Subject: Four-axis SCARA robot arm, 10 kg, 800 mm

We supply handling equipment to machine builders, who fit it into their own assembly and packing machines. They keep asking for a bench-mounted SCARA arm that picks heavy parts from trays and presses some of them home. Please design one; we expect to take 150 a year.

It must carry 10 kg at 800 mm reach and press down with 200 N. It should also work as near as 270 mm to its own axis, sweep at least 120° to each side, lift through 180 mm and turn the tool 270° each way. At its lowest, the tool end should be within 10 mm of the mounting face. Tool and part have up to 0.05 kg m² about the tool axis. Top speeds: shoulder 450°/s, elbow 720°/s, lift 1 m/s, tool rotation 720°/s.

The base, with its capped connectors, must fit in 310 × 250 mm. No rigid part may stand higher than 900 mm above the bench. Two fitters install it, so 55 kg is the limit. It works indoors, in dry halls, at IP40.

The existing bench has four M12 threads on 195 mm along by 198 mm across, with a 6 mm locating pin midway along each 195 mm side. Grippers clamp on a round 25 h6 end with an 18 H7 mouth and need 35 mm of free length. They use three 6 mm air tubes and ten signal wires. Our separate control cabinet runs on single-phase 220 V and feeds motors of 1,450 W in total; its cables must unplug at the arm.

If the power fails, the load must not sink, and the arm must still know its position afterwards. A fitter must be able to move the lift by hand.

We understand that you have the usual machine shop, sheet-metal work, welding, printing and finishing, and suppliers for castings, forgings, mouldings, profiles, gears, springs, electronics and drives.

---

**What the arm has to move**

The worst case for the shoulder is the arm stretched with 10 kg at its end. The payload brings 10 × 0.8² = 6.4 kg m². I estimate the forearm with its drives and lift at 16.5 kg, centred 0.66 m out, which adds 7.2. With the upper arm that makes about 14 kg m². The same masses tilt the shoulder bearing with about 200 N m. Gravity turns neither shoulder nor elbow, so only the lift needs a brake.

**Two equal links and where they collide**

Links of 400 + 400 mm give the reach. Working in to 270 mm needs 141° at the elbow; I take ±145°, which gives 800 × sin 17.5° = 241 mm.

Thirteen lines must cross both joints, in a bundle 25 mm thick. Taking them through the reducers would need hollow units and motors set aside on belts, because here the motor shafts fill the centres. Instead, a conduit arches from a standpipe on the base to one on the forearm.

The base's standpipe, 144 mm behind the shoulder, now limits the sweep. At 136° the upper arm passes it by 144 × sin 44° − 75 − 20 = 5 mm. With the elbow folded, the forearm clears the conduit fitting by at least 400 × sin 35° − 54 − 166 = 9 mm, whatever the shoulder's angle.

**Shoulder and elbow without play**

A planetary gearbox with 3 arcmin of play would let the tip wander by 0.7 mm at 800 mm. Strain wave units avoid that, and each brings its own crossed roller bearing.

At the shoulder, a size 32 unit at 50:1 peaks at 216 N m, or 15 rad/s². Full speed, 7.85 rad/s, then takes about 118° of run-up. The size 25, at 98 N m, would need 250°, nearly the whole range. The 750 W motor gives 2.39 × 50 = 120 N m before losses, against the reducer's rated 76.

The elbow gets the size 25 with a 400 W motor. Moving that 1.24 kg motor over the shoulder, with a belt down the arm, would save 1.24 × 0.4² = 0.2 kg m² of 14 and add belt stretch. It stays on the joint, in the forearm.

The shoulder's wave generator runs at 3,750 rpm in grease. The elbow's runs at 6,000 rpm, so it gets an oil bath, with a filler that also shows the level, a breather and a drain. Changing the oil disturbs neither motor nor zero.

**Lift and rotation kept apart**

A combined screw and spline shaft would save a tower and a guide. But turning the tool at 720°/s would also drive a 20 mm lead at 40 mm/s, which the other motor must cancel. I separate them: a ball screw stands 54 mm behind the tool axis and moves a plate, which runs on a Ø20 post and holds the top of a Ø25 ball spline shaft.

With 20 mm lead, 1 m/s is 3,000 rpm. About 13 kg hangs on the screw, 128 N. A 100 W motor through the 36:30 belt holds only 121 N before losses; 200 W holds 241 N. Without friction the load drives the screw back with 128 × 0.020 / 2π = 0.41 N m, so a 1 N m spring-applied brake sits directly on the screw and holds even if the belt breaks. A button on the forearm releases it from 24 V.

Tool rotation uses 100 W through a 10:1 gearbox and a 40:16 belt. Bringing 0.05 kg m² to 12.6 rad/s in 0.1 s takes 6.3 N m, and up to a tenth more for the rotor, against a peak of 14. That peak pulls the belt with 440 N. The gearbox bears 700, so each strand must be set between 220 N, below which one falls slack, and 350.

**Stops in very little angle**

Each stop post is a polyurethane sleeve on a steel core. At the shoulder the core is solid at 137.5°, before the arm reaches the pipe at 138.7°. At the elbow it is solid at 146.4°, and the forearm would strike at 146.75°. Two hardened dowels hold each block, placed within 0.015 mm so that both carry.

The lift lands on a polyurethane ring round the tool shaft, in the load's own line. The 13 kg on the screw, falling 202 mm, bring 13 × 9.81 × 0.202 = 26 J. I expect the ring to give 7 to 8 mm, and metal meets soon after 8, so a drop test must confirm it.

**Making 150 a year**

The base is sand-cast iron: one core makes the room with the flat front and rear, and foot, ledges and top are milled. A weldment would need many plates and stress relief first. Its top plate is separate, so the reducer's seat can be finished in one set-up.

Both arms are lengths of 6061 extrusion, about 80 m of each a year. The full 200 N m makes under 2 MPa in the closed part of the upper arm, so threads and seats set its floor of 15 mm and roof of 13 mm. The forearm's top is milled while it lies on its finished underside, which keeps the axes parallel.

Flanges, hub and housing are turned; stop blocks, lift base and lift plate are milled; flat covers are laser-cut. Hood and elbow cap are moulded in ABS with 0.6° of draft. The motor pod is sintered in nylon, because its hollow lobe is an undercut.

**Lines and connectors**

The power and signal inlets differ in size and in pins and sockets, so they cannot be crossed. A cell in the base keeps the multi-turn encoders counting. Slack behind the rear panel lets it be drawn off with everything plugged in.

**Building and servicing it**

Both reducers go on the upper arm first. The arm is set on the base and screwed from below through the foot's opening; the shoulder motor then enters from the front. Lift tower and tool drive are built on the bench. The lift belt goes in from below before its motor, and is changed the same way. The harness is drawn in line by line, and the covers go on last.

**Check against the brief**

The model that follows still lacks the joints' stops, the slot for a bench pin and the battery asked for below, and this holds up its release.

- Reach 800 mm, inner radius 241 mm (270 asked), sweep ±136° (120°): met.
- Stroke 200 mm (180), tool end down to 3 mm (10), rotation ±360° (270°): met. When the lift touches its ring, the tool end has only 1 mm left to the mounting face, so a bench that reaches under the tool would be struck before the ring has given way. Does the buyer's bench reach there? If so, the ring must be stiffer and stand up to 7 mm higher, which keeps the 10 mm.
- 10 kg: met at the lift, with 241 N before losses against 128 N. The tilt on the joints' bearings, about 200 N m at the shoulder and 80 at the elbow, is to be checked against their ratings.
- 200 N press: met; the lift is rated 210 N and its own 3 kg add 29 N.
- Tool inertia 0.05 kg m²: met in torque, with about 7 of 14 N m. At the motor it counts as 0.05 / 25² = 8 × 10⁻⁵ kg m², over ten times what I estimate for the rotor, so the drive's tuning is to be tested.
- Lift 1 m/s and rotation 720°/s: met by the gearing, with the motors at 3,600 and 3,000 rpm, to be tested loaded.
- Shoulder 450°/s and elbow 720°/s: missed with 10 kg and the elbow square. At 450°/s the payload alone puts 10 × 0.4 × 0.4 × 7.85² = 99 N m on an elbow that peaks at 98. I estimate 310 and 470°/s there. Full shoulder speed would load the elbow with (10 × 0.4 + 16.5 × 0.26) × 0.4 × 7.85² = 204 N m, which takes a larger reducer and motor, and the 1,450 W are used up. Will the buyer accept the lower speeds in that position?
- Base 276 × 220 mm (310 × 250) with capped connectors, hood top at 781 mm (900): met. The flexible conduit stands at 828 mm with the arm stretched and rises as it folds; that room is to be tested.
- Mass: 46 kg estimated (55), to be weighed.
- IP40: to be tested. The gap round the turning hub is 1 mm, with sealed bearings behind it.
- Motors 750 + 400 + 200 + 100 = 1,450 W on 220 V: met.
- Bench threads, gripper end with 43 mm free (35), air, signals and unplugging cables: met. Both holes for the bench's pins are round and jam unless the spacings match, so one must become a slot.
- Power failure: met by brake, 1 N m against 0.41, and cell, whose life has to be worked out.
- Moving the lift by hand: met with the button while the cabinet is on. The other hand then bears up to 128 N, so the part comes off first. A power cut takes away the cabinet's 24 V, so the arm needs a 24 V battery for 0.5 A, which isn't in the model yet. It is to plug into the signal inlet in place of the cabinet's cable, and feed the brake's 0.38 A through the button and the encoders' 0.1 A. The dead drive shorts the motor's windings, so the force by hand is to be measured.

Two weak spots remain. The posts stop a slow overrun or a stalled drive, not a runaway: at 450°/s the payload alone carries ½ × 10 × 6.28² = 197 J. So the controller brakes before the ends; with the loaded arm stretched and at full speed, the shoulder needs the same 118° for this as for its run-up. In case it fails, both joints need stops that catch the loaded arm at full speed, at the shoulder at least ½ × 14 × 7.85² = 431 J; their travel has to be worked out, and may take at most 16° of the shoulder's sweep and 4° of the elbow's if the brief's 120° and 270 mm are to stand. And 10 kg swung at full speed pulls sideways with 493 N, which would bend the lowered shaft by at least 0.9 mm, so fast swings are made with the lift up.

design.py (build123d, millimetres) builds the pieces and their assembly, and ends with product, the parts list, where each made piece names the folder of its shop programs. Its other words: bodies: what moves as one, the first standing still; joins: how the copies of a body hold; joints: a tree, each at 0 in the pose drawn; flexible: thin and springy; stops: copies that meet at the end of a range; couples: gears, screws, belts and cables; cables: drawn only; order: each copy with the way it comes from, and how far; show: about six seconds of the product at work; stands: false if it is held, hung or bolted down; mounted: what a wall, door or bench holds; in_place: wound, tied or threaded where it sits; carries: the load of its use; yearly: how many are made in a year; spec: the ratings, loads, sizes and flows of such a product; drives: what moves each axis; tools: tool points with their payload; unit: two parts of one bought reducer or screw; tolerances: datums, sizes and fits that matter, by piece. Part 1 of 4:

FILE: design.py
"""Four-axis SCARA robot, 10 kg payload, 800 mm reach. The shoulder axis is z; the arm is stretched along -x, with the lift at the top."""

import math
from functools import cache
from types import SimpleNamespace as Sizes

from build123d import *


# ------------------------------------------------------------------ workshop standards
PITCH = {2.5: 0.45, 3: 0.5, 4: 0.7, 5: 0.8, 6: 1, 8: 1.25, 12: 1.75}
CLEARANCE = {2.5: 2.9, 3: 3.4, 4: 4.5, 5: 5.5, 6: 6.6, 8: 9}
HEAD = {3: 5.5, 4: 7, 5: 8.5, 6: 10, 8: 13, 12: 18}
COUNTERBORE = {3: 6.2, 4: 7.5, 5: 9.5, 6: 11}
SOCKET = {2.5: 1.5, 3: 2.5, 4: 3, 5: 4, 6: 5, 8: 6, 12: 10}
SUNK_HEAD = 2.24  # ISO 10642 head, in diameters
KEYS = {8: (2, 1.2), 10: (3, 1.8), 12: (4, 2.5), 14: (5, 3), 19: (6, 3.5)}  # DIN 6885: shaft, key width, depth in the shaft
FINE = 1.5  # pitch of the conduit threads
LEAD_IN = 0.5
EDGE, CORNER = 0.3, 0.5  # come off the cut edges, and off the corners and the casting's edges, that a hand meets
PLAY = 0.04  # comes off every spigot
SEAT_FIT = 0.01  # k5 to m5, on the journals that inner rings are pressed onto
CORD, GROOVE_W, GROOVE_DEPTH = 1.5, 2, 1.2  # O-rings, squeezed by a fifth
DOWEL_D, DOWEL_L, DOWEL_TIGHT = 6, 16, 5.98  # dowels are pressed into the forearm; those of the base are shut in between blind H7 holes
DOWEL_SLOT = 1  # the second dowel of a pair stands in a slot, so much longer than wide, that points at the first
ZERO_MARK = 0.5  # depth of the V-shaped marks that stand in line when an axis is at zero


def polar(radius, angle):
    return radius * math.cos(math.radians(angle)), radius * math.sin(math.radians(angle))


def circle_of(diameter, count, start=0, centre=(0, 0)):
    turns = [math.radians(start + 360 * k / count) for k in range(count)]
    return [(centre[0] + diameter / 2 * math.cos(a), centre[1] + diameter / 2 * math.sin(a)) for a in turns]


def both_sides(xs, y):
    return [(x, side * y) for x in xs for side in (-1, 1)]


# ------------------------------------------------------------------ axes
LINK = 400  # shoulder to elbow, and elbow to tool
OVERRUN = 2  # from each end of the working stroke to its bumper
SHOULDER_RANGE, ELBOW_RANGE, STROKE, ROLL_RANGE = 136, 145, 200, 360
BASE_H, UPPER_Z, FORE_Z, TIP_Z = 216, 250, 361, 203

# ------------------------------------------------------------------ bought drives
# AC servo motors in the usual flange sizes
MOTOR_750 = Sizes(frame=80, corners=104, flange=8, pilot=70, pilot_h=3, circle=90, screw=6, screws=4, shaft=19, shaft_l=35, key_l=25, end_screw=6, length=107, tail=25, plug_turn=90)
MOTOR_400 = Sizes(frame=60, corners=79, flange=7, pilot=50, pilot_h=3, circle=70, screw=5, screws=4, shaft=14, shaft_l=30, key_l=20, end_screw=5, length=92, tail=22, plug_turn=0)
MOTOR_200 = Sizes(**{**vars(MOTOR_400), "length": 73, "end_screw": 0})
MOTOR_100 = Sizes(frame=40, corners=54, flange=5, pilot=30, pilot_h=2.5, circle=46, screw=4, screws=2, shaft=8, shaft_l=25, key_l=0, end_screw=0, length=67, tail=20, plug_turn=0)
KEY_FROM_END = 2
PLUG_OUT, PLUG_Y, PLUG_L = 5.5, 9, 20  # the two motor plugs: beside the frame, to each side, length

# Hat-type strain wave units of size 32 and 25; z = 0 is the circular spline's face, and the motor is below it
WAVE_RATIO, SPLINE_SCREWS, RING_SCREWS = 50, 16, 12
SHOULDER = Sizes(outside=142, pilot=110, length=42, step=19.5, spline_h=14, flex=80, spline_circle=100, ring_circle=132, screw=5, spline_seal=88, ring_seal=118, sunk=6,
                 motor=MOTOR_750, bore=84, throat=44, spigot_h=12, hub=40, hub_h=12, plate=44, plate_circle=32, plate_screw=4, flange=134, flats=0, flange_t=10, flange_circle=120, flange_screw=6, wall=20)
ELBOW = Sizes(outside=110, pilot=85, length=34, step=13.5, spline_h=11, flex=61, spline_circle=77, ring_circle=102, screw=4, spline_seal=67, ring_seal=89, sunk=4,
              motor=MOTOR_400, bore=64, throat=MOTOR_400.pilot, spigot_h=7, hub=31, hub_h=9, plate=34, plate_circle=24, plate_screw=3, flange=108, flats=84, flange_t=11, flange_circle=96, flange_screw=5, wall=12)
GENERATOR_PLATE_T, GENERATOR_HOLE = 3, 4  # the lubricant passes the wave generator by three holes
# The shoulder runs in grease, at 3750 rpm. The elbow, at 6000 rpm, runs in oil, which stands over the mesh up to two galleries in the motor flange's rear flat,
# behind the forearm's end plate: one fills the bath and shows its level, and one vents the air over it
GALLERY = Sizes(thread=5, thread_l=10, length=22, side=10, z=-6)
BREATHER = Sizes(stud_l=4, body=9, flats=8, head_h=3, riser=6, riser_l=28, filter_l=8, bore=2.5)
OIL_SEAL = (5.2, 9, 1)  # DIN 7603 A: bore, outside, thickness
DRAIN_PLUG, ACCESS_PLUG = Sizes(d=10, pitch=1, length=8), Sizes(d=20, pitch=1.5, length=10)  # DIN 906, set with sealant: in the bath's floor, and under it in the upper arm's, for key and funnel


def motor_face(joint):
    """The motor's face, from the circular spline's."""
    return joint.sunk - joint.wall - joint.flange_t


def motor_seal(joint):
    """Bore of the O-ring on the motor's face, inside its screws."""
    return joint.motor.pilot + 3


def shaft_end(joint):
    return motor_face(joint) + joint.motor.shaft_l


def spline_holes(joint, centre=(0, 0)):
    return circle_of(joint.spline_circle, SPLINE_SCREWS, 180 / SPLINE_SCREWS, centre)


def ring_holes(joint, centre=(0, 0)):
    return circle_of(joint.ring_circle, RING_SCREWS, 180 / RING_SCREWS, centre)


def flange_holes(joint, centre=(0, 0)):
    return circle_of(joint.flange_circle, 4, 45, centre)


def plate_holes(joint):
    return circle_of(joint.plate_circle, 3, 60)


def motor_holes(motor, centre=(0, 0)):
    return circle_of(motor.circle, motor.screws, 45, centre)


# ------------------------------------------------------------------ base; x from the shoulder axis
BASE_FRONT, BASE_REAR, BASE_W = -72, 170, 175
FOOT_W, FOOT_T = 220, 18
LEDGE_RELIEF, LEDGE_RELIEF_H = 1, 6  # the foot's ledges are milled on into the walls, so that an ISO 7089 washer lies flat
BOLT_D, BOLT_X, BOLT_ALONG, BOLT_ACROSS = 14, 50, 195, 198
BOLTS = both_sides((BOLT_X - BOLT_ALONG / 2, BOLT_X + BOLT_ALONG / 2), BOLT_ACROSS / 2)
FOOT_DOWELS = both_sides((BOLT_X,), BOLT_ACROSS / 2)
TOP_T = SHOULDER.wall
BODY_H = BASE_H - TOP_T
BASE_WALL, BASE_REAR_WALL, BASE_POST, BASE_RAIL_H, BASE_MOUTH, CAST_R = 10, 8, 12, 26, 138, 6  # walls, rails and corner posts
FOOT_WINDOW, FOOT_WINDOW_R = 116, 30  # lets a driver up to the shoulder's screws
FOOT_COVER, FOOT_COVER_R, FOOT_RECESS, FOOT_RECESS_DEPTH, FOOT_COVER_SCREWS = 128, 8, 132, 6, both_sides((-56, 56), 56)
REAR_WINDOW = (30, 172)  # from z, to z
TOP_SCREW_Y = 77
TOP_SCREWS = both_sides([-50 + 64 * k for k in range(4)], TOP_SCREW_Y)
TOP_DOWELS = [(-18, TOP_SCREW_Y), (110, -TOP_SCREW_Y)]
EARTH_AT, PANEL_EARTH, FORE_EARTH = (110, -55), (-56, 157), (192, -33)  # earth screws, on bare spots: under the top plate, on the rear panel, on the forearm's floor
PANEL_T, PANEL_EDGE, PANEL_R = 3, 2, 2
PANEL_SCREW_Y, PANEL_SCREW_EDGE = 75, 11
PANEL_SCREWS = [(y, z) for z, y in both_sides((PANEL_SCREW_EDGE, BASE_H - PANEL_SCREW_EDGE), PANEL_SCREW_Y)]  # y, z
# The two inlets differ in size and in gender, so that neither cable fits the other's; at is y, z
POWER_INLET = Sizes(at=(-48, 114), barrel=25, nut=30, shell=30, pitch=1.5, cap=34, male=True, contact=1.6, contacts=circle_of(19, 11) + circle_of(10, 5))
SIGNAL_INLET = Sizes(at=(-50, 82), barrel=20, nut=24, shell=23, pitch=1, cap=27, male=False, contact=1, contacts=circle_of(13, 10) + circle_of(6, 6))
INLET_TAIL, INLET_H = 14, 28
STRIP = Sizes(at=(24, 157), length=82, width=22, height=14, foot_t=8, pitch=13, plug=11, plug_h=12, row=5, feed=(-22, -6))  # the harness plugs in here, behind the rear panel
STRIP_PLUGS = [((k - 2) * STRIP.pitch, -STRIP.row) for k in range(5)]  # shoulder, earth, elbow, lift, roll
STRIP_HOLES = [(side * (STRIP.length / 2 - 4), 0) for side in (-1, 1)]
STRIP_SCREWS = [(STRIP.at[0] + u, STRIP.at[1]) for u, _ in STRIP_HOLES]
BASE_AIR = [(-45 + 19 * k, 52) for k in range(3)]  # y, z on the rear panel
BASE_USER = (38, 52)  # user connector on the rear panel
BOARD_AT, BOARD_L, BOARD_W, BOARD_T, BOARD_R, SPACER_L = (18, 108), 96, 66, 1.6, 2, 10  # encoder board behind the rear panel
BOARD_HOLES = both_sides((-43, 43), 28)
BOARD_SPACERS = [(BOARD_AT[0] - x, BOARD_AT[1] + y) for x, y in BOARD_HOLES]
ENCODER_SOCKETS = [(28.5 - 19 * k, 24) for k in range(4)]  # shoulder, elbow, lift, roll
TRUNK_SOCKET, BRAKE_SOCKET, BUTTON_SOCKET, CELL_AT = (12, -25), (-30, -25), (-18, -25), (10, 7)  # the brake's has two poles and the button's three, so that neither plug fits the other's
CELL_PEGS = [(CELL_AT[0] + side * 23.25, CELL_AT[1] - side * 6) for side in (-1, 1)]  # holes of the cell's holder
SOCKET_PITCH, SOCKET_H = 2.5, 11

# ------------------------------------------------------------------ arms: extrusions with barrel sides, milled parallel on top and underside
END_T, END_SCREW_EDGE, ARM_EDGE_R, ARM_ROOM_R = 2, 4.5, 2, 2
UPPER = Sizes(front=-457, rear=74, flat=147, barrel=150, h=85, floor=15, roof=13, room=138, middle_screw=5)  # x from the shoulder axis
FORE = Sizes(front=-60, rear=480, flat=102, barrel=108, h=70, floor=13, roof=8, room=90, middle_screw=7)  # x from the tool axis
SHOULDER_RECESS = BASE_H - SHOULDER.sunk + SHOULDER.length - UPPER_Z
ELBOW_RECESS = UPPER_Z + UPPER.h - (FORE_Z + ELBOW.sunk - ELBOW.length)
POST_D, STOP_GAP = 25, 0.1  # each stop post is a soft sleeve on a steel core, and meets its block so many degrees past the joint's range
CORE = Sizes(stud=16, foot_t=2, relief=2.5, relief_d=13.8, socket=8, socket_l=8, drill=7.9, drill_l=11, tight=0.5)  # in one piece with its stud, and as long as the sleeve
SHOULDER_POST = Sizes(radius=85, h=31, barrel=21, stud_l=UPPER.floor)
ELBOW_POST = Sizes(radius=70, h=24, barrel=22, stud_l=FORE.floor)  # its core would meet the block at 146.4 degrees, and the forearm the base's fitting only at 146.75
STOP_H, STOP_R = 18, 1.5
STOP_DOWEL = Sizes(d=8, length=20, tight=7.98, position=0.015)  # two hardened dowels, pressed into each block, share the blow, so both holes are round and closely placed


def stop_angle(post, reach):
    """From a block's middle to each of its two radial faces."""
    return round(180 - reach - STOP_GAP - math.degrees(math.asin(POST_D / 2 / post.radius)), 1)


def on_arc(radius, angle):
    return [polar(radius, side * angle) for side in (-1, 1)]


SHOULDER_STOP = Sizes(inner=73, outer=94, angle=stop_angle(SHOULDER_POST, SHOULDER_RANGE), screw=6, screws=on_arc(83.5, 26), dowels=on_arc(83.5, 10))
ELBOW_STOP = Sizes(inner=57, outer=82, angle=stop_angle(ELBOW_POST, ELBOW_RANGE), screw=5, screws=on_arc(69.5, 17), dowels=on_arc(69.5, 6))
ELBOW_STOP_SCREWS, ELBOW_STOP_DOWELS = ([(x - LINK, y) for x, y in points] for points in (ELBOW_STOP.screws, ELBOW_STOP.dowels))


def end_screws(arm):
    """y, z of the end plate's screws."""
    return [(y, z) for z, y in both_sides((END_SCREW_EDGE, arm.h - END_SCREW_EDGE), arm.flat / 2 - END_SCREW_EDGE)] + [(0, arm.middle_screw)]


# ------------------------------------------------------------------ conduit and user connections
BASE_PIPE_X, FORE_PIPE_X = 144, LINK - 86
PIPE_D, PIPE_H, PIPE_FLARE_D, PIPE_FLARE_H, PIPE_BORE = 40, 136, 44, 12, 28
PIPE_THREAD, PIPE_THREAD_L, PIPE_RELIEF, FITTING_THREAD, FITTING_THREAD_L = 36, 12, 2.5, 32, 12  # set with a strap wrench and thread locker
SWIVEL_D, SWIVEL_T = PIPE_FLARE_D + 1, 5  # seat ring of the forearm's fitting; the conduit turns inside both fittings, whose swivels are not drawn
FITTING_H, FITTING_SOCKET, FITTING_NUT, CONDUIT_D = 34, 14, 41, 33
LAY = circle_of(19.4, 9) + [(0, 3.2), (0, -2.6), (4.2, 1.6), (-4.2, 1.6)]  # nine lines lie round four in the conduit: outward, sideways
LAY_D = [5, 6, 6, 5, 6, 5, 6, 6, 6, 4, 6, 3, 3]
USER_X, USER_L, USER_W, USER_H, USER_PLUG_W, USER_PLUG_H = 264, 21, 50, 18, 35, 27
USER_SCREW_Y, USER_SCREW_HOLE, USER_SLOT_L, USER_SLOT_W, USER_TAIL = 21.5, 3.6, 13, 30, 8
# The user cable ends in a small latching plug behind each panel connector; it passes fittings, standpipes and slots
CABLE_PLUG = Sizes(t=8, w=16, length=14, nose_t=7, nose_l=6, shroud=1, catch=0.7, catch_z=3.5, ramp=2, latch_t=1, latch_w=4, gap=0.1)
FORE_AIR = [(233, -38 + 18 * k) for k in range(3)]
UNION_D, UNION_PITCH, UNION_H, UNION_TAIL = 10, 1, 19, 18
BUTTON_AT, BUTTON_D = (238, 20), 16  # brake release, behind the hood, where one hand presses while the other holds the shaft
CLIP = Sizes(x=192, w=10, t=1.2, bend=1, gap=0.2, hole=4.4, screw=8, end=13)  # P-clips keep the lift motor's cables on the floor, under the roll pulley; screw and end from the cable's side
POWER_D, FEEDBACK_D = 6, 5  # motor and encoder cables
CLIP_SCREWS = [(CLIP.x, side * (PLUG_Y + d / 2 + CLIP.screw)) for side, d in ((1, POWER_D), (-1, FEEDBACK_D))]

# ------------------------------------------------------------------ roll axis; x from the tool axis, z from the forearm's underside
SHAFT_D, SHAFT_BORE, SHAFT_MOUTH = 25, 12, 18  # tool end: 25 h6 with an 18 H7 mouth
SHAFT_FLAT = Sizes(depth=1, z=5, length=30)  # clocks the tool, and faces the housing's mark at zero
SHAFT_PLUG, SHAFT_PORT_L = Sizes(d=14, pitch=1.5, length=10), 13  # DIN 906; shuts the bore under the hood
COLLAR_D, COLLAR_T, COLLAR_Z, COLLAR_BOSS, COLLAR_SLIT, COLLAR_SCREW_X, COLLAR_SEAT = 54, 15, 43, (32, 1), 1.5, 19, 8
SLEEVE_D, SLEEVE_L, SLEEVE_FLANGE, SLEEVE_FLANGE_T, SLEEVE_TOP = 42, 71, 62, 9, -13  # ball spline nut, size 25
SLEEVE_SCREWS = circle_of(51, 4, 45)
HOUSING_D, HOUSING_H = 90, 33
HOUSING_PILOT, HOUSING_NECK, HOUSING_ROOM, HOUSING_LIP, HOUSING_LIP_T, HOUSING_SINK = 70, 68, 68, 55, 2.5, 13
HOUSING_SCREWS = [place for angle in (45, 90, 135) for place in on_arc(39.5, angle)]
HUB_BEARING, HUB_BEARING_Z = (40, 62, 12), 1  # a matched pair, back to back, which clamping preloads
HOUSING_SEAT_TOP = HUB_BEARING_Z + 2 * HUB_BEARING[2]
HOUSING_TOP = HOUSING_SEAT_TOP + HOUSING_LIP_T
RETAINER = Sizes(d=64, pitch=1, t=6, relief=3, slot=4, slot_depth=2)  # ring nut that clamps the outer rings against the lip
RETAINER_Z = HUB_BEARING_Z - RETAINER.t
HUB_FLANGE, HUB_FLANGE_T, HUB_RECESS, HUB_SHOULDER, HUB_BORE, HUB_PILOT_H = 66, 7, 3, 46, 27, 3
PULLEY_SCREWS, PULLEY_RECESS, PULLEY_RECESS_DEPTH, PULLEY_FLANGE_D, PULLEY_TIP_R = circle_of(33.5, 6), 42, 6, 67, 0.5
HTD_3M = Sizes(pitch=3, back=0.8, land=0.38, depth=1.28, groove=2, tooth=[(0.35, 1.15), (0.65, 0.94), (0.88, 0.55), (1.1, 0)], width=9, face=10.3, flange=1.2)
HTD_5M = Sizes(pitch=5, back=1.17, land=0.57, depth=2.16, groove=3.3, tooth=[(0.58, 1.94), (1.07, 1.61), (1.44, 0.97), (1.8, 0)], width=15, face=17, flange=1.5)
ROLL_BELT = Sizes(form=HTD_5M, teeth=93, driven=40, driver=16, z=38.5)
LIFT_BELT = Sizes(form=HTD_3M, teeth=67, driven=36, driver=30, z=23.5)


def pitch_radius(form, teeth):
    return teeth * form.pitch / (2 * math.pi)


def centres(belt):
    """The distance between the pulleys that makes the belt taut."""
    big, small, span = pitch_radius(belt.form, belt.driven), pitch_radius(belt.form, belt.driver), belt.teeth * belt.form.pitch / 2
    for _ in range(20):
        a = math.asin((big - small) / span)
        span = (belt.teeth * belt.form.pitch - big * (math.pi + 2 * a) - small * (math.pi - 2 * a)) / (2 * math.cos(a))
    return round(span, 1)


ROLL_X = centres(ROLL_BELT)
GEARBOX = Sizes(ratio=10, d=50, length=54, square=42, square_l=14, pilot=35, pilot_h=4, shaft=12, shaft_l=26, key_l=16, screws=circle_of(44, 4, 45))
BRACKET_L, BRACKET_W, BRACKET_H, BRACKET_TOP_W, BRACKET_TUNNEL, BRACKET_TOP_T, BRACKET_FOOT_T, BRACKET_BORE = 44, 80, 44, 52, 42, 8, 6, 18
BRACKET_SCREWS, TENSION = both_sides((-11, 11), 32), 4  # slots for the belt's tension
GEARBOX_Z = FORE.floor + BRACKET_H

# ------------------------------------------------------------------ lift axis, in the forearm's coordinates
SCREW_X, GUIDE_X, GUIDE_D = 54, 97, 20
LIFT_MOTOR_X = SCREW_X + centres(LIFT_BELT)
MOTOR_PLATE_L, MOTOR_PLATE_W, MOTOR_PLATE_T, MOTOR_PLATE_R, MOTOR_POCKET = 66, 88, 6, 6, 7
MOTOR_PLATE_SCREWS, MOTOR_PLATE_NOTCH = both_sides((-14, 14), 37), (30, 32)  # notch for the motor's cables: from x, width
TOWER_X, TOWER_W, TOWER_T, TOWER_R = (-28, 119), 94, 20, 6  # lift base
TOWER_SCREWS, TOWER_SINK, TOWER_DOWELS = both_sides((-12, GUIDE_X), 40), 3, both_sides((SCREW_X,), 40)
TOWER_BOSS_D, TOWER_BOSS_H, TOWER_LIP_D, TOWER_LIP_T = 44, 19, 28, 4  # hangs below the plate and holds the screw's bearings
GUIDE_BOSS_D, GUIDE_BOSS_H, GUIDE_SOCKET = 32, 11, 20
BRAKE_CABLE_AT, LEAD_TUBE = (108, 29), Sizes(d=12, bore=10, socket=12.2, socket_l=5, play=0.3)  # the tube keeps the brake's lead from the carriage, and passes its plug
SCREW_BEARING, QUILL_BEARING = (15, 32, 9), (20, 37, 9)
SCREW_BEARING_Z = FORE.h - TOWER_BOSS_H + TOWER_LIP_T
SCREW_SHOULDER_Z = SCREW_BEARING_Z + 2 * SCREW_BEARING[2]
BALL_SCREW = Sizes(d=20, lead=20, drive=12, drive_z=17, key_l=16, stub=8, nut=39, nut_l=47, flange=62, flange_t=10, flats=46)  # either belt passes under its end
NUT_BORE = BALL_SCREW.nut + 0.6  # the nut floats in the lift plate, and is screwed tight once the stroke has been run
NUT_SCREWS = [(25 * math.cos(math.radians(a)), 25 * math.sin(math.radians(a))) for a in (60, 120, 240, 300)]
LOCK_NUT_H = 7
BUSH = Sizes(d=32, length=42, span=30.5, groove=1.6, root=30.3)  # ball bush 20
BUMPER_D, BUMPER_T = 32, 10  # the up stop, under the bridge
GUIDE_TOP_OF_BOSS = FORE.h + TOWER_T + GUIDE_BOSS_H
BUSH_CLEAR = 10  # over the guide's boss when the carriage meets the down stop
BUSH_Z = GUIDE_TOP_OF_BOSS + BUSH_CLEAR + OVERRUN + STROKE
CARRIAGE_T = BUSH.span - 2 * BUSH.groove
CARRIAGE_Z = BUSH_Z + (BUSH.length - CARRIAGE_T) / 2
BUFFER = Sizes(d=48, bore=32, length=34, seat=47.6, shaft_hole=28)
BUFFER_Z = CARRIAGE_Z - STROKE - OVERRUN - BUFFER.length
BUFFER_SINK = FORE.h + TOWER_T - BUFFER_Z
CARRIAGE_OUTLINE = [(0, 0, 29), (SCREW_X, 0, 31), (GUIDE_X, 0, 20), (SCREW_X, 0, 31)]  # x, y, radius of each round
QUILL_SEAT, QUILL_LIP_D = 22, 33
QUILL_BEARING_Z = CARRIAGE_Z + CARRIAGE_T - QUILL_SEAT
QUILL_SPACER_D, QUILL_SPACER_L = 25, 13  # lifts the lock nut's rim over the cap and its screws, where a hook spanner takes it
NIP = 0.5  # under a bearing cap, and of thread under an inner ring, so that the rings are clamped whatever their width
SCREW_CAP = Sizes(d=53, t=4, spigot=SCREW_BEARING[1], spigot_h=FORE.h + TOWER_T + NIP - SCREW_SHOULDER_Z, bore=27, screws=circle_of(42, 4, 45), sunk=True)
QUILL_CAP = Sizes(d=56, t=6, spigot=QUILL_BEARING[1], spigot_h=QUILL_SEAT + NIP - 2 * QUILL_BEARING[2], bore=33, screws=circle_of(47, 4, 45), sunk=False)  # its flange carries the screws' pull over the gap
BRIDGE_Z, BRIDGE_T, BRIDGE_SOCKET, BRIDGE_SEAT, BRIDGE_BORE = BUSH_Z + BUSH.length + OVERRUN + BUMPER_T, 13, 6, 10, 17
BRIDGE_OUTLINE = [(SCREW_X, 0, 29), (GUIDE_X, 0, 17), (*BRAKE_CABLE_AT, 9)]
LEAD_TUBE_Z = FORE.h + TOWER_T - LEAD_TUBE.socket_l
LEAD_TUBE_L = BRIDGE_Z + LEAD_TUBE.socket_l - LEAD_TUBE.play - LEAD_TUBE_Z
GUIDE_Z = GUIDE_TOP_OF_BOSS - GUIDE_SOCKET
GUIDE_L, GUIDE_THREAD = BRIDGE_Z + BRIDGE_SOCKET - GUIDE_Z, 21
BRAKE = Sizes(d=56, length=29, circle=48, disc=5, plate=3, gap=0.15, hub=14, hub_l=10, key_l=8, lead_z=14.5, lead_r=46, plug_l=13)
BRAKE_TURN = math.degrees(math.atan2(BRAKE_CABLE_AT[1], BRAKE_CABLE_AT[0] - SCREW_X))
BRAKE_SCREWS = circle_of(BRAKE.circle, 3, 180 + BRAKE_TURN, (SCREW_X, 0))

# ------------------------------------------------------------------ covers
DRAFT = 0.6  # on the moulded hood and cap, whose sizes are those at the rim
HOOD_WALL, HOOD_H, HOOD_NOSE_DROP, HOOD_NOSE_R, HOOD_BAND_R, HOOD_W = 3, 350, 6, 42.5, 44.5, FORE.flat + 2  # x from the tool axis, z from the forearm's top
HOOD_FRONT, HOOD_COLUMN, HOOD_REAR, HOOD_STEP_H, HOOD_FOOT_REAR, HOOD_FOOT_H = -46, 128, 204, 113, 212, 21
HOOD_CORNER_R, HOOD_EDGE_R, HOOD_SWEEP_R, HOOD_BLEND_R, HOOD_SKIRT_R, HOOD_BOW_R = 15, 13, 7, 8, 35, 170
HOOD_RIM_R = 2  # round the roof of the nose, outside and inside
HOOD_COVE_R = HOOD_WALL / 2  # in the corners where nose, skirt and foot meet
HOOD_LEDGE = 1  # the skirt stands back from the foot's front
HOOD_SWEEP = [(66.5, 200), (64, 155), (57, 119), (47, 92), (33, 71), (15, 58), (-7, 50), (-36, 46)]  # edge of the wide flank: x, z
HOOD_BAND = [(39, 351), (36, 274), (32, 219), (27, 183), (19, 147), (8, 122), (-5, 104), (-18, 99)]  # edge of the raised band: x, z
HOOD_SCREWS = both_sides((HOOD_FRONT + 5, HOOD_FOOT_REAR - 5), HOOD_W / 2 - 5)  # from above, in the corners of the foot
COVER_SEAT, COVER_WELL_R = 4, 5  # under the head of a hood or cap screw; the boss round its well
CAP_X, CAP_L, CAP_W, CAP_H, CAP_R, CAP_EDGE_R, CAP_WALL = LINK + 10, 106, FORE.flat, 74, 32, 23, 3
CAP_FOOT_L, CAP_FOOT_W, CAP_FOOT_H, CAP_SCREWS = 110, HOOD_W, 12, both_sides((-49, 49), HOOD_W / 2 - 5)
POD_SIDE, POD_H, POD_R, POD_EDGE_R, POD_WALL = 84, 76, 20, 8, 2.5
POD_FOOT_L, POD_FOOT_W, POD_FOOT_H, POD_FOOT_R, POD_SCREWS, POD_SINK = 100, 96, 10, 10, both_sides((-43, 43), 41), 4
POD_LOBE = Sizes(x=38, z=-50, r=20, w=38)
POD_RELIEFS, POD_RELIEF_DEPTH = [(-22, 22, POD_SIDE + 2, 3), (30, 45, 30, 3)], 6  # clear the motor plate's screws and the cables' bend: from x, to x, width, corner radius
HATCH_X, HATCH_L, HATCH_W, HATCH_R, HATCH_RIM = 258, 88, 92, 8, 11  # access plate under the forearm
HATCH_SCREWS = both_sides((-37.5, 37.5), 39.5)

# Openings of the forearm: from x, to x, width, corner radius
BELT_WELL, BELT_WELL_Z, BELT_WELL_EDGE = (20, 153, 40, 8.5), 6, 2  # in the floor: the lift belt goes in from below and along it, under the screw's end
FLANGE_SEAT = (LINK - 42.5, LINK + 42.5, 85, 9.5)  # milled on the floor for the elbow's motor flange
ROOF_WINDOWS = [(-35, 160, 68, 16), (132, 198, 82, 8), (LINK - 43, LINK + 43, 86, 10), (USER_X - USER_SLOT_L / 2, USER_X + USER_SLOT_L / 2, USER_SLOT_W, 3.5)]
FLOOR_WINDOWS = [(130, *BELT_WELL[1:]), (HATCH_X - HATCH_L / 2 + HATCH_RIM, HATCH_X + HATCH_L / 2 - HATCH_RIM, HATCH_W - 2 * HATCH_RIM, 8)]
FLOOR_POCKETS = [((LIFT_MOTOR_X - 37, LIFT_MOTOR_X + 37, MOTOR_PLATE_W + 1, MOTOR_PLATE_R + 0.5), MOTOR_POCKET),
                 ((HATCH_X - HATCH_L / 2 - 0.4, HATCH_X + HATCH_L / 2 + 0.4, HATCH_W + 0.8, HATCH_R), END_T)]
HATCH_RIMS = [(FLOOR_POCKETS[1][0], 0), (FLOOR_WINDOWS[1], END_T)]  # of the access plate's recess and of the window in it, each with its z


# ================================================================== features
LOW = (Align.CENTER, Align.CENTER, Align.MIN)


def moved(points, x):
    return [(u + x, v) for u, v in points]


def over(points, z=0):
    """Places on a face that looks up."""
    return [Location((x, y, z)) for x, y in points]


def under(points, z=0):
    """Places on a face that looks down."""
    return [Location((x, y, z), (180, 0, 0)) for x, y in points]


def endwise(points, x, way):
    """Places (y, z) on a face that looks along +x or -x."""
    return [Location((x, y, z), (0, 90 * way, 0)) for y, z in points]


def spun(outline):
    """A solid of revolution about z, from (diameter, z) corners."""
    return Solid.revolve(Face(Wire.make_polygon([(d / 2, 0, z) for d, z in outline])), 360, Axis.Z)


def hole(*steps, lead=0, point=False):
    """A stepped hole of (diameter, depth) steps below each place."""
    outline, z = [(0, 0)] + [(steps[0][0] + 2 * lead, 0)] * bool(lead), -lead
    for d, depth in steps:
        outline += [(d, z), (d, -depth)]
        z = -depth
    add(spun(outline + [(0, z - 0.3 * d * point)]), mode=Mode.SUBTRACT)


def drill_depth(m, depth):
    return depth + 3 * PITCH[m]


def tapped(m, depth):
    hole((m, depth), (m - PITCH[m], drill_depth(m, depth)), point=True)


def sink(m):
    """Depth of a counterbore."""
    return m + 0.5


def counterbored(m, through, deep=None, lead=0):
    hole((COUNTERBORE[m], deep or sink(m)), (CLEARANCE[m], through), lead=lead)


def countersunk(m, through):
    hole((CLEARANCE[m], through), lead=(SUNK_HEAD * m - CLEARANCE[m]) / 2)


def dowel_slot(pair, z, depth):
    """Draws the second hole of a pair out along the line between them; it goes up from z."""
    (x, y), (u, v) = pair
    with BuildSketch(Plane.XY.offset(z)) as slot:
        with Locations((u, v)):
            SlotCenterToCenter(DOWEL_SLOT, DOWEL_D, rotation=math.degrees(math.atan2(v - y, u - x)))
    extrude(slot.sketch, amount=depth, mode=Mode.SUBTRACT)


def chamfered(outline, *corners, size=LEAD_IN):
    """A (diameter, z) line with the numbered corners broken; its ends stand on flat faces."""
    out = []
    for k, (d, z) in enumerate(outline):
        if k not in corners:
            out.append((d, z))
            continue
        for e, w in (outline[k - 1], outline[(k + 1) % len(outline)]):
            share = size / math.hypot((e - d) / 2, w - z)
            out.append((round(d + (e - d) * share, 3), round(z + (w - z) * share, 3)))
    return out


def turned(outline):
    """The half section of a round piece, from (diameter, z) corners."""
    with BuildSketch(Plane.XZ) as section:
        Polygon(*[(d / 2, z) for d, z in outline], align=None)
    return section.sketch


def ring_outline(bore, outside, length, size=0.3):
    return chamfered([(bore, 0), (outside, 0), (outside, length), (bore, length)], 0, 1, 2, 3, size=size)


def window(x0, x1, width, radius, z):
    with BuildSketch(Plane.XY.offset(z)) as opening:
        with Locations(((x0 + x1) / 2, 0)):
            RectangleRounded(x1 - x0, width, radius)
    return opening.sketch


def bevel(opening, z, size, way):
    """Chamfers the rim of a window that goes up (1) or down (-1) from z."""
    x0, x1, width, radius = opening
    extrude(window(x0 - size, x1 + size, width + 2 * size, radius + size, z), amount=way * size, taper=45, mode=Mode.SUBTRACT)


def tangents(rounds):
    """The straight runs of a taut line laid anticlockwise about (x, y, radius) rounds."""
    runs = []
    for (x, y, r), (u, v, s) in zip(rounds, rounds[1:] + rounds[:1]):
        a = math.atan2(v - y, u - x) - math.acos((r - s) / math.hypot(u - x, v - y))
        runs.append(((x + r * math.cos(a), y + r * math.sin(a)), (u + s * math.cos(a), v + s * math.sin(a))))
    return runs


def taut(rounds, z=0):
    runs = tangents(rounds)
    with BuildSketch(Plane.XY.offset(z)) as outline:
        with BuildLine():
            for (start, end), (following, _) in zip(runs, runs[1:] + runs[:1]):
                TangentArc(end, following, tangent=Line(start, end) % 1)
        make_face()
    return outline.sketch


def hexagon(flats, z):
    with BuildSketch(Plane.XY.offset(z)) as six:
        RegularPolygon(flats / 2, 6, major_radius=False)
    return six.sketch


def key_seat(shaft, length, z):
    """The closed keyway of a shaft along z, toward +x; z is its middle."""
    width, depth = KEYS[shaft]
    with BuildSketch(Plane.YZ.offset(shaft / 2 - depth)) as seat:
        with Locations((0, z)):
            SlotOverall(length, width, rotation=90)
    extrude(seat.sketch, amount=width, mode=Mode.SUBTRACT)


def zero_mark(z, way):
    """A V-groove along +x, in a face that looks up (1) or down (-1)."""
    with BuildSketch(Plane.YZ) as vee:
        Polygon(*[(-ZERO_MARK, z), (0, z - way * ZERO_MARK), (ZERO_MARK, z)][::way], align=None)
    extrude(vee.sketch, amount=LINK, dir=(1, 0, 0), mode=Mode.SUBTRACT)


def hub_keyway(shaft):
    width, depth = KEYS[shaft]
    Box(shaft / 2 - depth + width + 0.2, width + PLAY, 400, align=(Align.MIN, Align.CENTER, Align.CENTER), mode=Mode.SUBTRACT)


# ================================================================== base
def base_room(past=0):
    """The hollow of the base with its four openings, which reach so far past the faces."""
    half = BASE_W / 2 - BASE_WALL
    with BuildPart() as room:
        with BuildSketch(Plane.YZ.offset(BASE_FRONT + BASE_POST)) as section:
            rail = BODY_H - BASE_RAIL_H
            slope = half - BASE_MOUTH / 2
            Polygon((-half, FOOT_T), (half, FOOT_T), (half, rail - slope), (BASE_MOUTH / 2, rail), (-BASE_MOUTH / 2, rail), (-half, rail - slope), align=None)
            fillet(section.vertices().group_by(Axis.Y)[0] + section.vertices().group_by(Axis.Y)[1], CAST_R)
        extrude(amount=BASE_REAR - BASE_REAR_WALL - BASE_FRONT - BASE_POST)
        fillet([e for e in room.edges() if abs(e.center().Y) > BASE_MOUTH / 2 and e.bounding_box().size.X < 0.01], CAST_R / 2)
        for end, z in ((0, FOOT_T), (BASE_REAR - BASE_REAR_WALL, 2 * FOOT_T)):  # open to the front and the top
            with Locations((BASE_FRONT - past, 0, z)):
                Box(end - BASE_FRONT + past, BASE_MOUTH, BODY_H - z + past, align=(Align.MIN, Align.CENTER, Align.MIN))
        extrude(window(-FOOT_WINDOW / 2, FOOT_WINDOW / 2, FOOT_WINDOW, FOOT_WINDOW_R, FOOT_T), amount=-FOOT_T - past)
        extrude(window(-FOOT_RECESS / 2, FOOT_RECESS / 2, FOOT_RECESS, FOOT_COVER_R + 2, FOOT_RECESS_DEPTH), amount=-FOOT_RECESS_DEPTH - past)
        fillet(room.faces().filter_by(Plane.XY).filter_by_position(Axis.Z, FOOT_RECESS_DEPTH - 0.1, FOOT_RECESS_DEPTH + 0.1)[0].outer_wire().edges(), 2)
        with BuildSketch(Plane.YZ.offset(BASE_REAR - BASE_REAR_WALL)):
            with Locations((0, sum(REAR_WINDOW) / 2)):
                RectangleRounded(BASE_MOUTH, REAR_WINDOW[1] - REAR_WINDOW[0], CAST_R)
        extrude(amount=BASE_REAR_WALL + past)
    return room.part


def make_base():
    with BuildPart() as base:
        with BuildSketch(Plane.YZ.offset(BASE_FRONT)) as section:
            Rectangle(FOOT_W, FOOT_T, align=(Align.CENTER, Align.MIN))
            chamfer(section.vertices(), CORNER)
            Rectangle(BASE_W, BODY_H, align=(Align.CENTER, Align.MIN))
            with Locations((-BASE_W / 2, FOOT_T), (BASE_W / 2, FOOT_T)):
                Rectangle(2 * LEDGE_RELIEF, LEDGE_RELIEF_H, align=(Align.CENTER, Align.MIN), mode=Mode.SUBTRACT)
        extrude(amount=BASE_REAR - BASE_FRONT)
        chamfer([e for end in base.faces().filter_by(Plane.YZ) for e in end.edges() if e.center().Z < BODY_H - 1], CORNER)
        add(base_room(1), mode=Mode.SUBTRACT)
        with Locations(*under(BOLTS)):  # four M12 bolts into the bench
            hole((BOLT_D, FOOT_T))
        with Locations(*under(FOOT_DOWELS)):
            hole((DOWEL_D, FOOT_T))
        with Locations(*under(FOOT_COVER_SCREWS)):
            hole((5, FOOT_T))
        with Locations(*over(TOP_SCREWS, BODY_H)):
            tapped(6, 15)
        with Locations(*over(TOP_DOWELS, BODY_H)):
            hole((DOWEL_D, DOWEL_L / 2), (DOWEL_D - 0.2, DOWEL_L / 2 + 2), point=True)
        with Locations(*endwise(PANEL_SCREWS[:2], BASE_FRONT, -1), *endwise(PANEL_SCREWS[:2], BASE_REAR, 1)):
            tapped(3, 9)
    return base.part


def make_foot_cover():
    with BuildPart() as cover:
        with BuildSketch():
            RectangleRounded(FOOT_COVER, FOOT_COVER, FOOT_COVER_R)
            with Locations(*FOOT_COVER_SCREWS):
                Circle(CLEARANCE[5] / 2, mode=Mode.SUBTRACT)
        extrude(amount=END_T)
    return cover.part


def make_top_plate():
    with BuildPart() as plate:
        extrude(window(BASE_FRONT, BASE_REAR, BASE_W, CORNER, 0), amount=TOP_T)
        chamfer(plate.edges().group_by(Axis.Z)[-1], EDGE)
        with Locations((0, 0, TOP_T)):  # seat of the circular spline
            hole((SHOULDER.pilot, SHOULDER.sunk), lead=LEAD_IN)
        with Locations(*under([(0, 0)])):  # takes the motor flange
            hole((SHOULDER.bore, TOP_T), lead=LEAD_IN)
        with Locations(*under(spline_holes(SHOULDER))):
            counterbored(SHOULDER.screw, TOP_T)
        with Locations(*under(flange_holes(SHOULDER))):
            tapped(SHOULDER.flange_screw, 13)
        with Locations(*under(TOP_DOWELS[:1])):
            hole((DOWEL_D, DOWEL_L / 2 + 1))
        dowel_slot(TOP_DOWELS, 0, DOWEL_L / 2 + 1)
        with Locations(*under(TOP_DOWELS)):
            hole((DOWEL_D - 0.2, DOWEL_L / 2 + 3), point=True)
        with Locations(*under([EARTH_AT])):
            tapped(4, 10)
        with Locations(*over(TOP_SCREWS, TOP_T)):
            counterbored(6, TOP_T, lead=EDGE)
        with Locations(*over(SHOULDER_STOP.screws, TOP_T)):
            tapped(SHOULDER_STOP.screw, 14)
        with Locations(*over(SHOULDER_STOP.dowels, TOP_T)):
            hole((STOP_DOWEL.d, STOP_DOWEL.length / 2 + 1), (STOP_DOWEL.d - 0.2, STOP_DOWEL.length / 2 + 3), point=True)
        with Locations((BASE_PIPE_X, 0, TOP_T)):
            hole((PIPE_THREAD, TOP_T))
        panel_screws = [(y, z - BODY_H) for y, z in PANEL_SCREWS[2:]]
        with Locations(*endwise(panel_screws, BASE_FRONT, -1), *endwise(panel_screws, BASE_REAR, 1)):
            tapped(3, 9)
    return plate.part


def panel_blank():
    """A panel as it lies on the laser: x is the base's y, y its height."""
    with BuildSketch() as blank:
        with Locations((0, BASE_H / 2)):
            RectangleRounded(BASE_W - 2 * PANEL_EDGE, BASE_H - 2 * PANEL_EDGE, PANEL_R)
    return blank.sketch


def make_front_panel():
    with BuildPart() as panel:
        extrude(panel_blank(), amount=PANEL_T)
        with Locations(*over(PANEL_SCREWS, PANEL_T)):
            countersunk(3, PANEL_T)
    return panel.part


REAR_PANEL_HOLES = [(inlet.at, inlet.barrel + 0.4) for inlet in (POWER_INLET, SIGNAL_INLET)] + [(p, UNION_D + 0.4) for p in BASE_AIR] + [(PANEL_EARTH, CLEARANCE[4])]
REAR_PANEL_SCREWS = PANEL_SCREWS + BOARD_SPACERS + STRIP_SCREWS
BASE_USER_SCREWS = [(BASE_USER[0] + side * USER_SCREW_Y, BASE_USER[1]) for side in (-1, 1)]


def make_rear_panel():
    with BuildPart() as panel:
        extrude(panel_blank(), amount=PANEL_T)
        with Locations(*over(REAR_PANEL_SCREWS, PANEL_T)):
            countersunk(3, PANEL_T)
        for place, d in REAR_PANEL_HOLES + [(p, USER_SCREW_HOLE) for p in BASE_USER_SCREWS]:
            with Locations(*over([place], PANEL_T)):
                hole((d, PANEL_T))
        with BuildSketch():
            with Locations(BASE_USER):
                RectangleRounded(USER_SLOT_W, USER_SLOT_L, 3.5)
        extrude(amount=PANEL_T, mode=Mode.SUBTRACT)
    return panel.part


def make_encoder_board():
    with BuildPart() as board:
        with BuildSketch():
            RectangleRounded(BOARD_L, BOARD_W, BOARD_R)
            with Locations(*BOARD_HOLES):
                Circle(1.6, mode=Mode.SUBTRACT)
            with Locations(*CELL_PEGS):
                Circle(1.32, mode=Mode.SUBTRACT)
        extrude(amount=BOARD_T)
    return board.part


# ================================================================== shoulder and elbow joints
SEAL_GROOVE_Z = 3  # from the flange's face to the groove in its spigot


def flange_outline(joint):
    """z = 0 bears on the link; the spigot points up and the motor hangs below."""
    spigot, pilot = joint.bore - PLAY, joint.motor.pilot
    recess = joint.motor.pilot_h + 0.5 - joint.flange_t
    step = [(joint.throat, recess), (pilot, recess)] if joint.throat < pilot else []
    return chamfered([(pilot, -joint.flange_t), (joint.flange, -joint.flange_t), (joint.flange, 0), (spigot, 0), (spigot, joint.spigot_h), (joint.throat, joint.spigot_h), *step], 0, 1, 2, 4, 5)


def motor_flange(joint):
    with BuildPart() as flange:
        revolve(turned(flange_outline(joint)), axis=Axis.Z)
        root = joint.bore - 2 * GROOVE_DEPTH
        add(spun([(root, SEAL_GROOVE_Z), (joint.bore, SEAL_GROOVE_Z), (joint.bore, SEAL_GROOVE_Z + GROOVE_W), (root, SEAL_GROOVE_Z + GROOVE_W)]), mode=Mode.SUBTRACT)
        seal_groove(motor_seal(joint), -joint.flange_t, 1)
        if joint.flats:  # passes the forearm's window
            Box(joint.flats, joint.flats, 4 * joint.flange_t, mode=Mode.INTERSECT)
        with Locations(*under(flange_holes(joint), -joint.flange_t)):
            hole((CLEARANCE[joint.flange_screw], joint.flange_t))
        with Locations(*under(motor_holes(joint.motor), -joint.flange_t)):
            hole((joint.motor.screw, joint.flange_t))
    return flange.part


def make_shoulder_motor_flange():
    return motor_flange(SHOULDER)


GALLERIES = [Location((side * GALLERY.side, ELBOW.flats / 2, GALLERY.z), (-90, 0, 0)) for side in (-1, 1)]  # filler and vent


def make_elbow_motor_flange():
    with BuildPart() as flange:
        add(motor_flange(ELBOW))
        with Locations(*GALLERIES):
            hole((GALLERY.thread, GALLERY.thread_l), (GALLERY.thread - PITCH[GALLERY.thread], GALLERY.length))
    return flange.part


def generator_plate(joint):
    """Screwed to the motor shaft's end and to the wave generator, which it holds both ways."""
    with BuildPart() as plate:
        with BuildSketch():
            Circle(joint.plate / 2)
            Circle(CLEARANCE[joint.motor.end_screw] / 2, mode=Mode.SUBTRACT)
            with Locations(*plate_holes(joint)):
                Circle(CLEARANCE[joint.plate_screw] / 2, mode=Mode.SUBTRACT)
        extrude(amount=GENERATOR_PLATE_T)
    return plate.part


def make_shoulder_generator_plate():
    return generator_plate(SHOULDER)


def make_elbow_generator_plate():
    return generator_plate(ELBOW)

def stop_block(stop):
    """A piece of a ring about the joint's axis; the post meets each end square."""
    with BuildPart() as block:
        with BuildSketch() as plan:
            Circle(stop.outer)
            Circle(stop.inner, mode=Mode.SUBTRACT)
            Polygon((0, 0), *on_arc(2 * stop.outer, stop.angle), align=None, mode=Mode.INTERSECT)
            fillet([v for v in plan.vertices() if abs(v.Y) > 1], STOP_R)
        extrude(amount=STOP_H)
        with Locations(*over(stop.screws, STOP_H)):
            hole((CLEARANCE[stop.screw], STOP_H))
        with Locations(*under(stop.dowels)):
            hole((STOP_DOWEL.tight, STOP_DOWEL.length / 2), (STOP_DOWEL.d - 0.2, STOP_DOWEL.length / 2 + 2), point=True)
        zero_mark(STOP_H, 1)
    return block.part


def make_shoulder_stop_block():
    return stop_block(SHOULDER_STOP)


def make_elbow_stop_block():
    return stop_block(ELBOW_STOP)


def post_outline(post):
    """z = 0 is the arm's underside; the sleeve is stretched over its core."""
    bore = post.barrel - CORE.tight
    return chamfered([(bore, CORE.foot_t), (POST_D, CORE.foot_t), (POST_D, post.h), (bore, post.h)], 2)


def core_outline(post):
    """The broad foot is drawn against the arm, and keeps the bending from the stud."""
    return chamfered([(0, -post.stud_l), (CORE.stud, -post.stud_l), (CORE.stud, -CORE.relief), (CORE.relief_d, -CORE.relief), (CORE.relief_d, 0), (POST_D, 0), (POST_D, CORE.foot_t),
                      (post.barrel, CORE.foot_t), (post.barrel, post.h), (0, post.h)], 1, 8, size=1)


def post_core(post):
    with BuildPart() as core:
        revolve(turned(core_outline(post)), axis=Axis.Z)
        with Locations((0, 0, post.h)):
            hole((CORE.drill, CORE.drill_l), point=True)
        extrude(hexagon(CORE.socket, post.h), amount=-CORE.socket_l, mode=Mode.SUBTRACT)
    return core.part


def make_shoulder_post_core():
    return post_core(SHOULDER_POST)


def make_elbow_post_core():
    return post_core(ELBOW_POST)


def stop_post(post):
    with BuildPart() as sleeve:
        revolve(turned(post_outline(post)), axis=Axis.Z)
    return sleeve.part


def make_shoulder_stop_post():
    return stop_post(SHOULDER_POST)


def make_elbow_stop_post():
    return stop_post(ELBOW_POST)


# ================================================================== arms
def arm_section(arm, hollow=True):
    """Across the arm: x is its width, y its height."""
    half, crown = arm.flat / 2, arm.barrel / 2
    with BuildSketch() as section:
        with BuildLine():
            Line((-half, 0), (half, 0))
            ThreePointArc((half, 0), (crown, arm.h / 2), (half, arm.h))
            Line((half, arm.h), (-half, arm.h))
            ThreePointArc((-half, arm.h), (-crown, arm.h / 2), (-half, 0))
        make_face()
        fillet(section.vertices(), ARM_EDGE_R)
        if hollow:
            with Locations((0, arm.floor)):
                RectangleRounded(arm.room, arm.h - arm.floor - arm.roof, ARM_ROOM_R, align=(Align.CENTER, Align.MIN), mode=Mode.SUBTRACT)
    return section.sketch


def arm_tube(arm):
    with BuildPart() as tube:
        extrude(Plane.YZ.offset(arm.front) * arm_section(arm), amount=arm.rear - arm.front)
        with Locations(*endwise(end_screws(arm), arm.front, -1), *endwise(end_screws(arm), arm.rear, 1)):
            tapped(2.5, 7)
    return tube.part


def make_upper_arm():
    with BuildPart() as arm:
        add(arm_tube(UPPER))
        with Locations(*under([(0, 0)])):  # seat of the shoulder's flexspline; its floor closes the grease room
            hole((SHOULDER.outside, SHOULDER_RECESS), lead=LEAD_IN)
        with Locations(*under(ring_holes(SHOULDER))):
            hole((SHOULDER.screw, UPPER.floor + 0.1))
        with Locations(*under([(-SHOULDER_POST.radius, 0)])):
            hole((CORE.stud, UPPER.floor))
        with Locations(*under([(-LINK, 0)])):  # under the oil drain
            hole((ACCESS_PLUG.d, UPPER.floor))
        with Locations((-LINK, 0, UPPER.h)):  # seat of the elbow's flexspline; its floor is that of the oil bath, with the drain
            hole((ELBOW.outside, ELBOW_RECESS), (DRAIN_PLUG.d, UPPER.roof), lead=LEAD_IN)
        with Locations(*over(ring_holes(ELBOW, (-LINK, 0)), UPPER.h)):
            hole((ELBOW.screw, UPPER.roof))
        with Locations(*over(ELBOW_STOP_SCREWS, UPPER.h)):
            hole((ELBOW_STOP.screw, UPPER.roof))
        with Locations(*over(ELBOW_STOP_DOWELS, UPPER.h)):
            hole((STOP_DOWEL.d, UPPER.roof))
    return arm.part


FORE_USER_SCREWS = both_sides((USER_X,), USER_SCREW_Y)
FLOOR_THREADS = {"spline housing": (4, HOUSING_SCREWS), "motor plate": (4, moved(MOTOR_PLATE_SCREWS, LIFT_MOTOR_X)), "motor pod": (3, moved(POD_SCREWS, LIFT_MOTOR_X)),
                 "roll bracket": (5, moved(BRACKET_SCREWS, ROLL_X)), "access plate": (2.5, moved(HATCH_SCREWS, HATCH_X)), "cable clips": (4, CLIP_SCREWS),
                 "earth screw": (4, [FORE_EARTH]), "motor flange": (ELBOW.flange_screw, flange_holes(ELBOW, (LINK, 0)))}  # tapped through
ROOF_THREADS = {"lift base": (5, TOWER_SCREWS), "user connector": (3, FORE_USER_SCREWS)}
FORE_POST, COVER_SCREWS = (LINK - ELBOW_POST.radius, 0), HOOD_SCREWS + moved(CAP_SCREWS, CAP_X)


def make_forearm():
    with BuildPart() as arm:
        add(arm_tube(FORE))
        for opening in ROOF_WINDOWS:
            extrude(window(*opening, FORE.h), amount=-FORE.roof, mode=Mode.SUBTRACT)
        for opening, depth in [(w, FORE.floor) for w in FLOOR_WINDOWS] + FLOOR_POCKETS:
            extrude(window(*opening, 0), amount=depth, mode=Mode.SUBTRACT)
        extrude(window(*BELT_WELL, FORE.floor), amount=BELT_WELL_Z - FORE.floor, mode=Mode.SUBTRACT)
        bevel(BELT_WELL, FORE.floor, BELT_WELL_EDGE, -1)  # spares the cables
        for opening, z in HATCH_RIMS:
            bevel(opening, z, EDGE, 1)
        extrude(window(*FLANGE_SEAT, FORE.floor), amount=ELBOW.wall - FORE.floor, mode=Mode.SUBTRACT)
        with Locations(*under([(0, 0)])):  # seat of the spline housing
            hole((HOUSING_PILOT, FORE.floor), lead=LEAD_IN)
        with Locations(*under([(LINK, 0)])):  # seat of the elbow's circular spline
            hole((ELBOW.pilot, ELBOW.sunk), lead=LEAD_IN)
        with Locations((LINK, 0, ELBOW.wall)):  # takes the motor flange
            hole((ELBOW.bore, ELBOW.wall), lead=LEAD_IN)
        with Locations(*over(spline_holes(ELBOW, (LINK, 0)), ELBOW.wall)):
            counterbored(ELBOW.screw, ELBOW.wall)
        for d, points in [*FLOOR_THREADS.values(), (CORE.stud, [FORE_POST])]:
            with Locations(*under(points)):
                hole((d, FORE.floor + 0.1))
        for d, points in [*ROOF_THREADS.values(), (BUTTON_D + 0.4, [BUTTON_AT]), (DOWEL_TIGHT, TOWER_DOWELS), (UNION_D, FORE_AIR), (PIPE_THREAD, [(FORE_PIPE_X, 0)])]:
            with Locations(*over(points, FORE.h)):
                hole((d, FORE.roof))
        with Locations(*over(COVER_SCREWS, FORE.h)):
            tapped(3, 7)
    return arm.part


def end_plate(arm):
    with BuildPart() as plate:
        extrude(arm_section(arm, hollow=False), amount=END_T)
        with Locations(*over(end_screws(arm), END_T)):
            countersunk(2.5, END_T)
        with BuildSketch():  # this notch stands over the stop block's mark at zero
            Polygon((-2 * ZERO_MARK, 0), (2 * ZERO_MARK, 0), (0, 2 * ZERO_MARK), align=None)
        extrude(amount=END_T, mode=Mode.SUBTRACT)
    return plate.part


def make_upper_arm_end_plate():
    return end_plate(UPPER)


def make_forearm_end_plate():
    return end_plate(FORE)


def make_access_plate():
    with BuildPart() as plate:
        with BuildSketch():
            RectangleRounded(HATCH_L, HATCH_W, HATCH_R)
        extrude(amount=END_T)
        with Locations(*over(HATCH_SCREWS, END_T)):
            countersunk(2.5, END_T)
    return plate.part


# ================================================================== standpipes
PIPE_RELIEF_D, PIPE_SOCKET_L = PIPE_THREAD - 2.4, FITTING_THREAD_L + 4
PIPE_CORNERS = [(PIPE_BORE, -PIPE_THREAD_L), (PIPE_THREAD, -PIPE_THREAD_L), (PIPE_THREAD, -PIPE_RELIEF), (PIPE_RELIEF_D, -PIPE_RELIEF), (PIPE_RELIEF_D, 0), (PIPE_D, 0),
                (PIPE_D, PIPE_H - PIPE_FLARE_H), (PIPE_FLARE_D, PIPE_H - 1), (PIPE_FLARE_D, PIPE_H), (FITTING_THREAD, PIPE_H), (FITTING_THREAD, PIPE_H - PIPE_SOCKET_L),
                (FITTING_THREAD - FINE, PIPE_H - PIPE_SOCKET_L), (FITTING_THREAD - FINE, PIPE_H - PIPE_SOCKET_L - 4), (PIPE_BORE, PIPE_H - PIPE_SOCKET_L - 6)]
PIPE_OUTLINE = chamfered(chamfered(PIPE_CORNERS, 5, 8, size=EDGE), 0, 1, size=1)
SWIVEL_OUTLINE = ring_outline(FITTING_THREAD + 0.4, SWIVEL_D, SWIVEL_T, LEAD_IN)


def make_standpipe():
    with BuildPart() as pipe:
        revolve(turned(PIPE_OUTLINE), axis=Axis.Z)
    return pipe.part


def make_swivel_ring():
    with BuildPart() as ring:
        revolve(turned(SWIVEL_OUTLINE), axis=Axis.Z)
    return ring.part


# ================================================================== roll axis; z = 0 of housing, hub and pulley is the forearm's underside
RELIEF_D, RELIEF_Z = RETAINER.d + 0.4, HUB_BEARING_Z + 1 - RETAINER.relief  # the relief of the ring nut's thread runs on past the bearing's face
HOUSING_OUTLINE = chamfered([(HOUSING_ROOM, -HOUSING_H), (HOUSING_D, -HOUSING_H), (HOUSING_D, 0), (HOUSING_PILOT - PLAY, 0), (HOUSING_PILOT - PLAY, FORE.floor), (HOUSING_NECK, FORE.floor),
                             (HOUSING_NECK, HOUSING_TOP), (HOUSING_LIP, HOUSING_TOP), (HOUSING_LIP, HOUSING_SEAT_TOP), (HUB_BEARING[1], HOUSING_SEAT_TOP), (HUB_BEARING[1], RELIEF_Z + RETAINER.relief),
                             (RELIEF_D, RELIEF_Z + RETAINER.relief), (RELIEF_D, RELIEF_Z), (RETAINER.d, RELIEF_Z), (RETAINER.d, RETAINER_Z), (HOUSING_ROOM, RETAINER_Z)], 0, 1, 4, 6, 10)
RETAINER_OUTLINE = ring_outline(HOUSING_LIP, RETAINER.d, RETAINER.t, LEAD_IN)
PULLEY_D = round(2 * (pitch_radius(HTD_5M, ROLL_BELT.driven) - HTD_5M.land), 1)
PULLEY_LOW, PULLEY_TOP = ROLL_BELT.z - HTD_5M.face / 2, ROLL_BELT.z + HTD_5M.face / 2
PULLEY_FLANGE_Z, HUB_TOP = PULLEY_LOW - HTD_5M.flange, PULLEY_LOW + HUB_PILOT_H
PULLEY_FLANGE = Sizes(d=PULLEY_FLANGE_D, t=HTD_5M.flange, spigot=HUB_SHOULDER, spigot_h=PULLEY_FLANGE_Z - HOUSING_SEAT_TOP, bore=HUB_BEARING[0] + PLAY, screws=[])  # carries the belt, and bears on the inner ring
HUB_FLANGE_TOP = SLEEVE_TOP + HUB_FLANGE_T
HUB_OUTLINE = chamfered([(SLEEVE_FLANGE, SLEEVE_TOP - HUB_RECESS), (HUB_FLANGE, SLEEVE_TOP - HUB_RECESS), (HUB_FLANGE, HUB_FLANGE_TOP), (HUB_SHOULDER, HUB_FLANGE_TOP), (HUB_SHOULDER, HUB_BEARING_Z),
                         (HUB_BEARING[0] + SEAT_FIT, HUB_BEARING_Z), (HUB_BEARING[0] + SEAT_FIT, HUB_TOP), (HUB_BORE, HUB_TOP), (HUB_BORE, SLEEVE_TOP), (SLEEVE_FLANGE, SLEEVE_TOP)], 0, 1, 2, 6, 7)
PULLEY_OUTLINE = chamfered([(HUB_BEARING[0] + PLAY, PULLEY_LOW), (PULLEY_D, PULLEY_LOW), (PULLEY_D, PULLEY_TOP), (PULLEY_RECESS, PULLEY_TOP), (PULLEY_RECESS, PULLEY_TOP - PULLEY_RECESS_DEPTH),
                            (HUB_BORE, PULLEY_TOP - PULLEY_RECESS_DEPTH), (HUB_BORE, HUB_TOP + NIP), (HUB_BEARING[0] + PLAY, HUB_TOP + NIP)], 0, 2, 3, size=0.3)
COLLAR_OUTLINE = chamfered([(SHAFT_D, 0), (COLLAR_D, 0), (COLLAR_D, COLLAR_T), (COLLAR_BOSS[0], COLLAR_T), (COLLAR_BOSS[0], COLLAR_T + COLLAR_BOSS[1]), (SHAFT_D, COLLAR_T + COLLAR_BOSS[1])], 0, 1, 2, 5)


def make_spline_housing():
    with BuildPart() as housing:
        revolve(turned(HOUSING_OUTLINE), axis=Axis.Z)
        with Locations(*under(HOUSING_SCREWS, -HOUSING_H)):
            counterbored(4, HOUSING_H, HOUSING_SINK)
        zero_mark(-HOUSING_H, -1)
    return housing.part
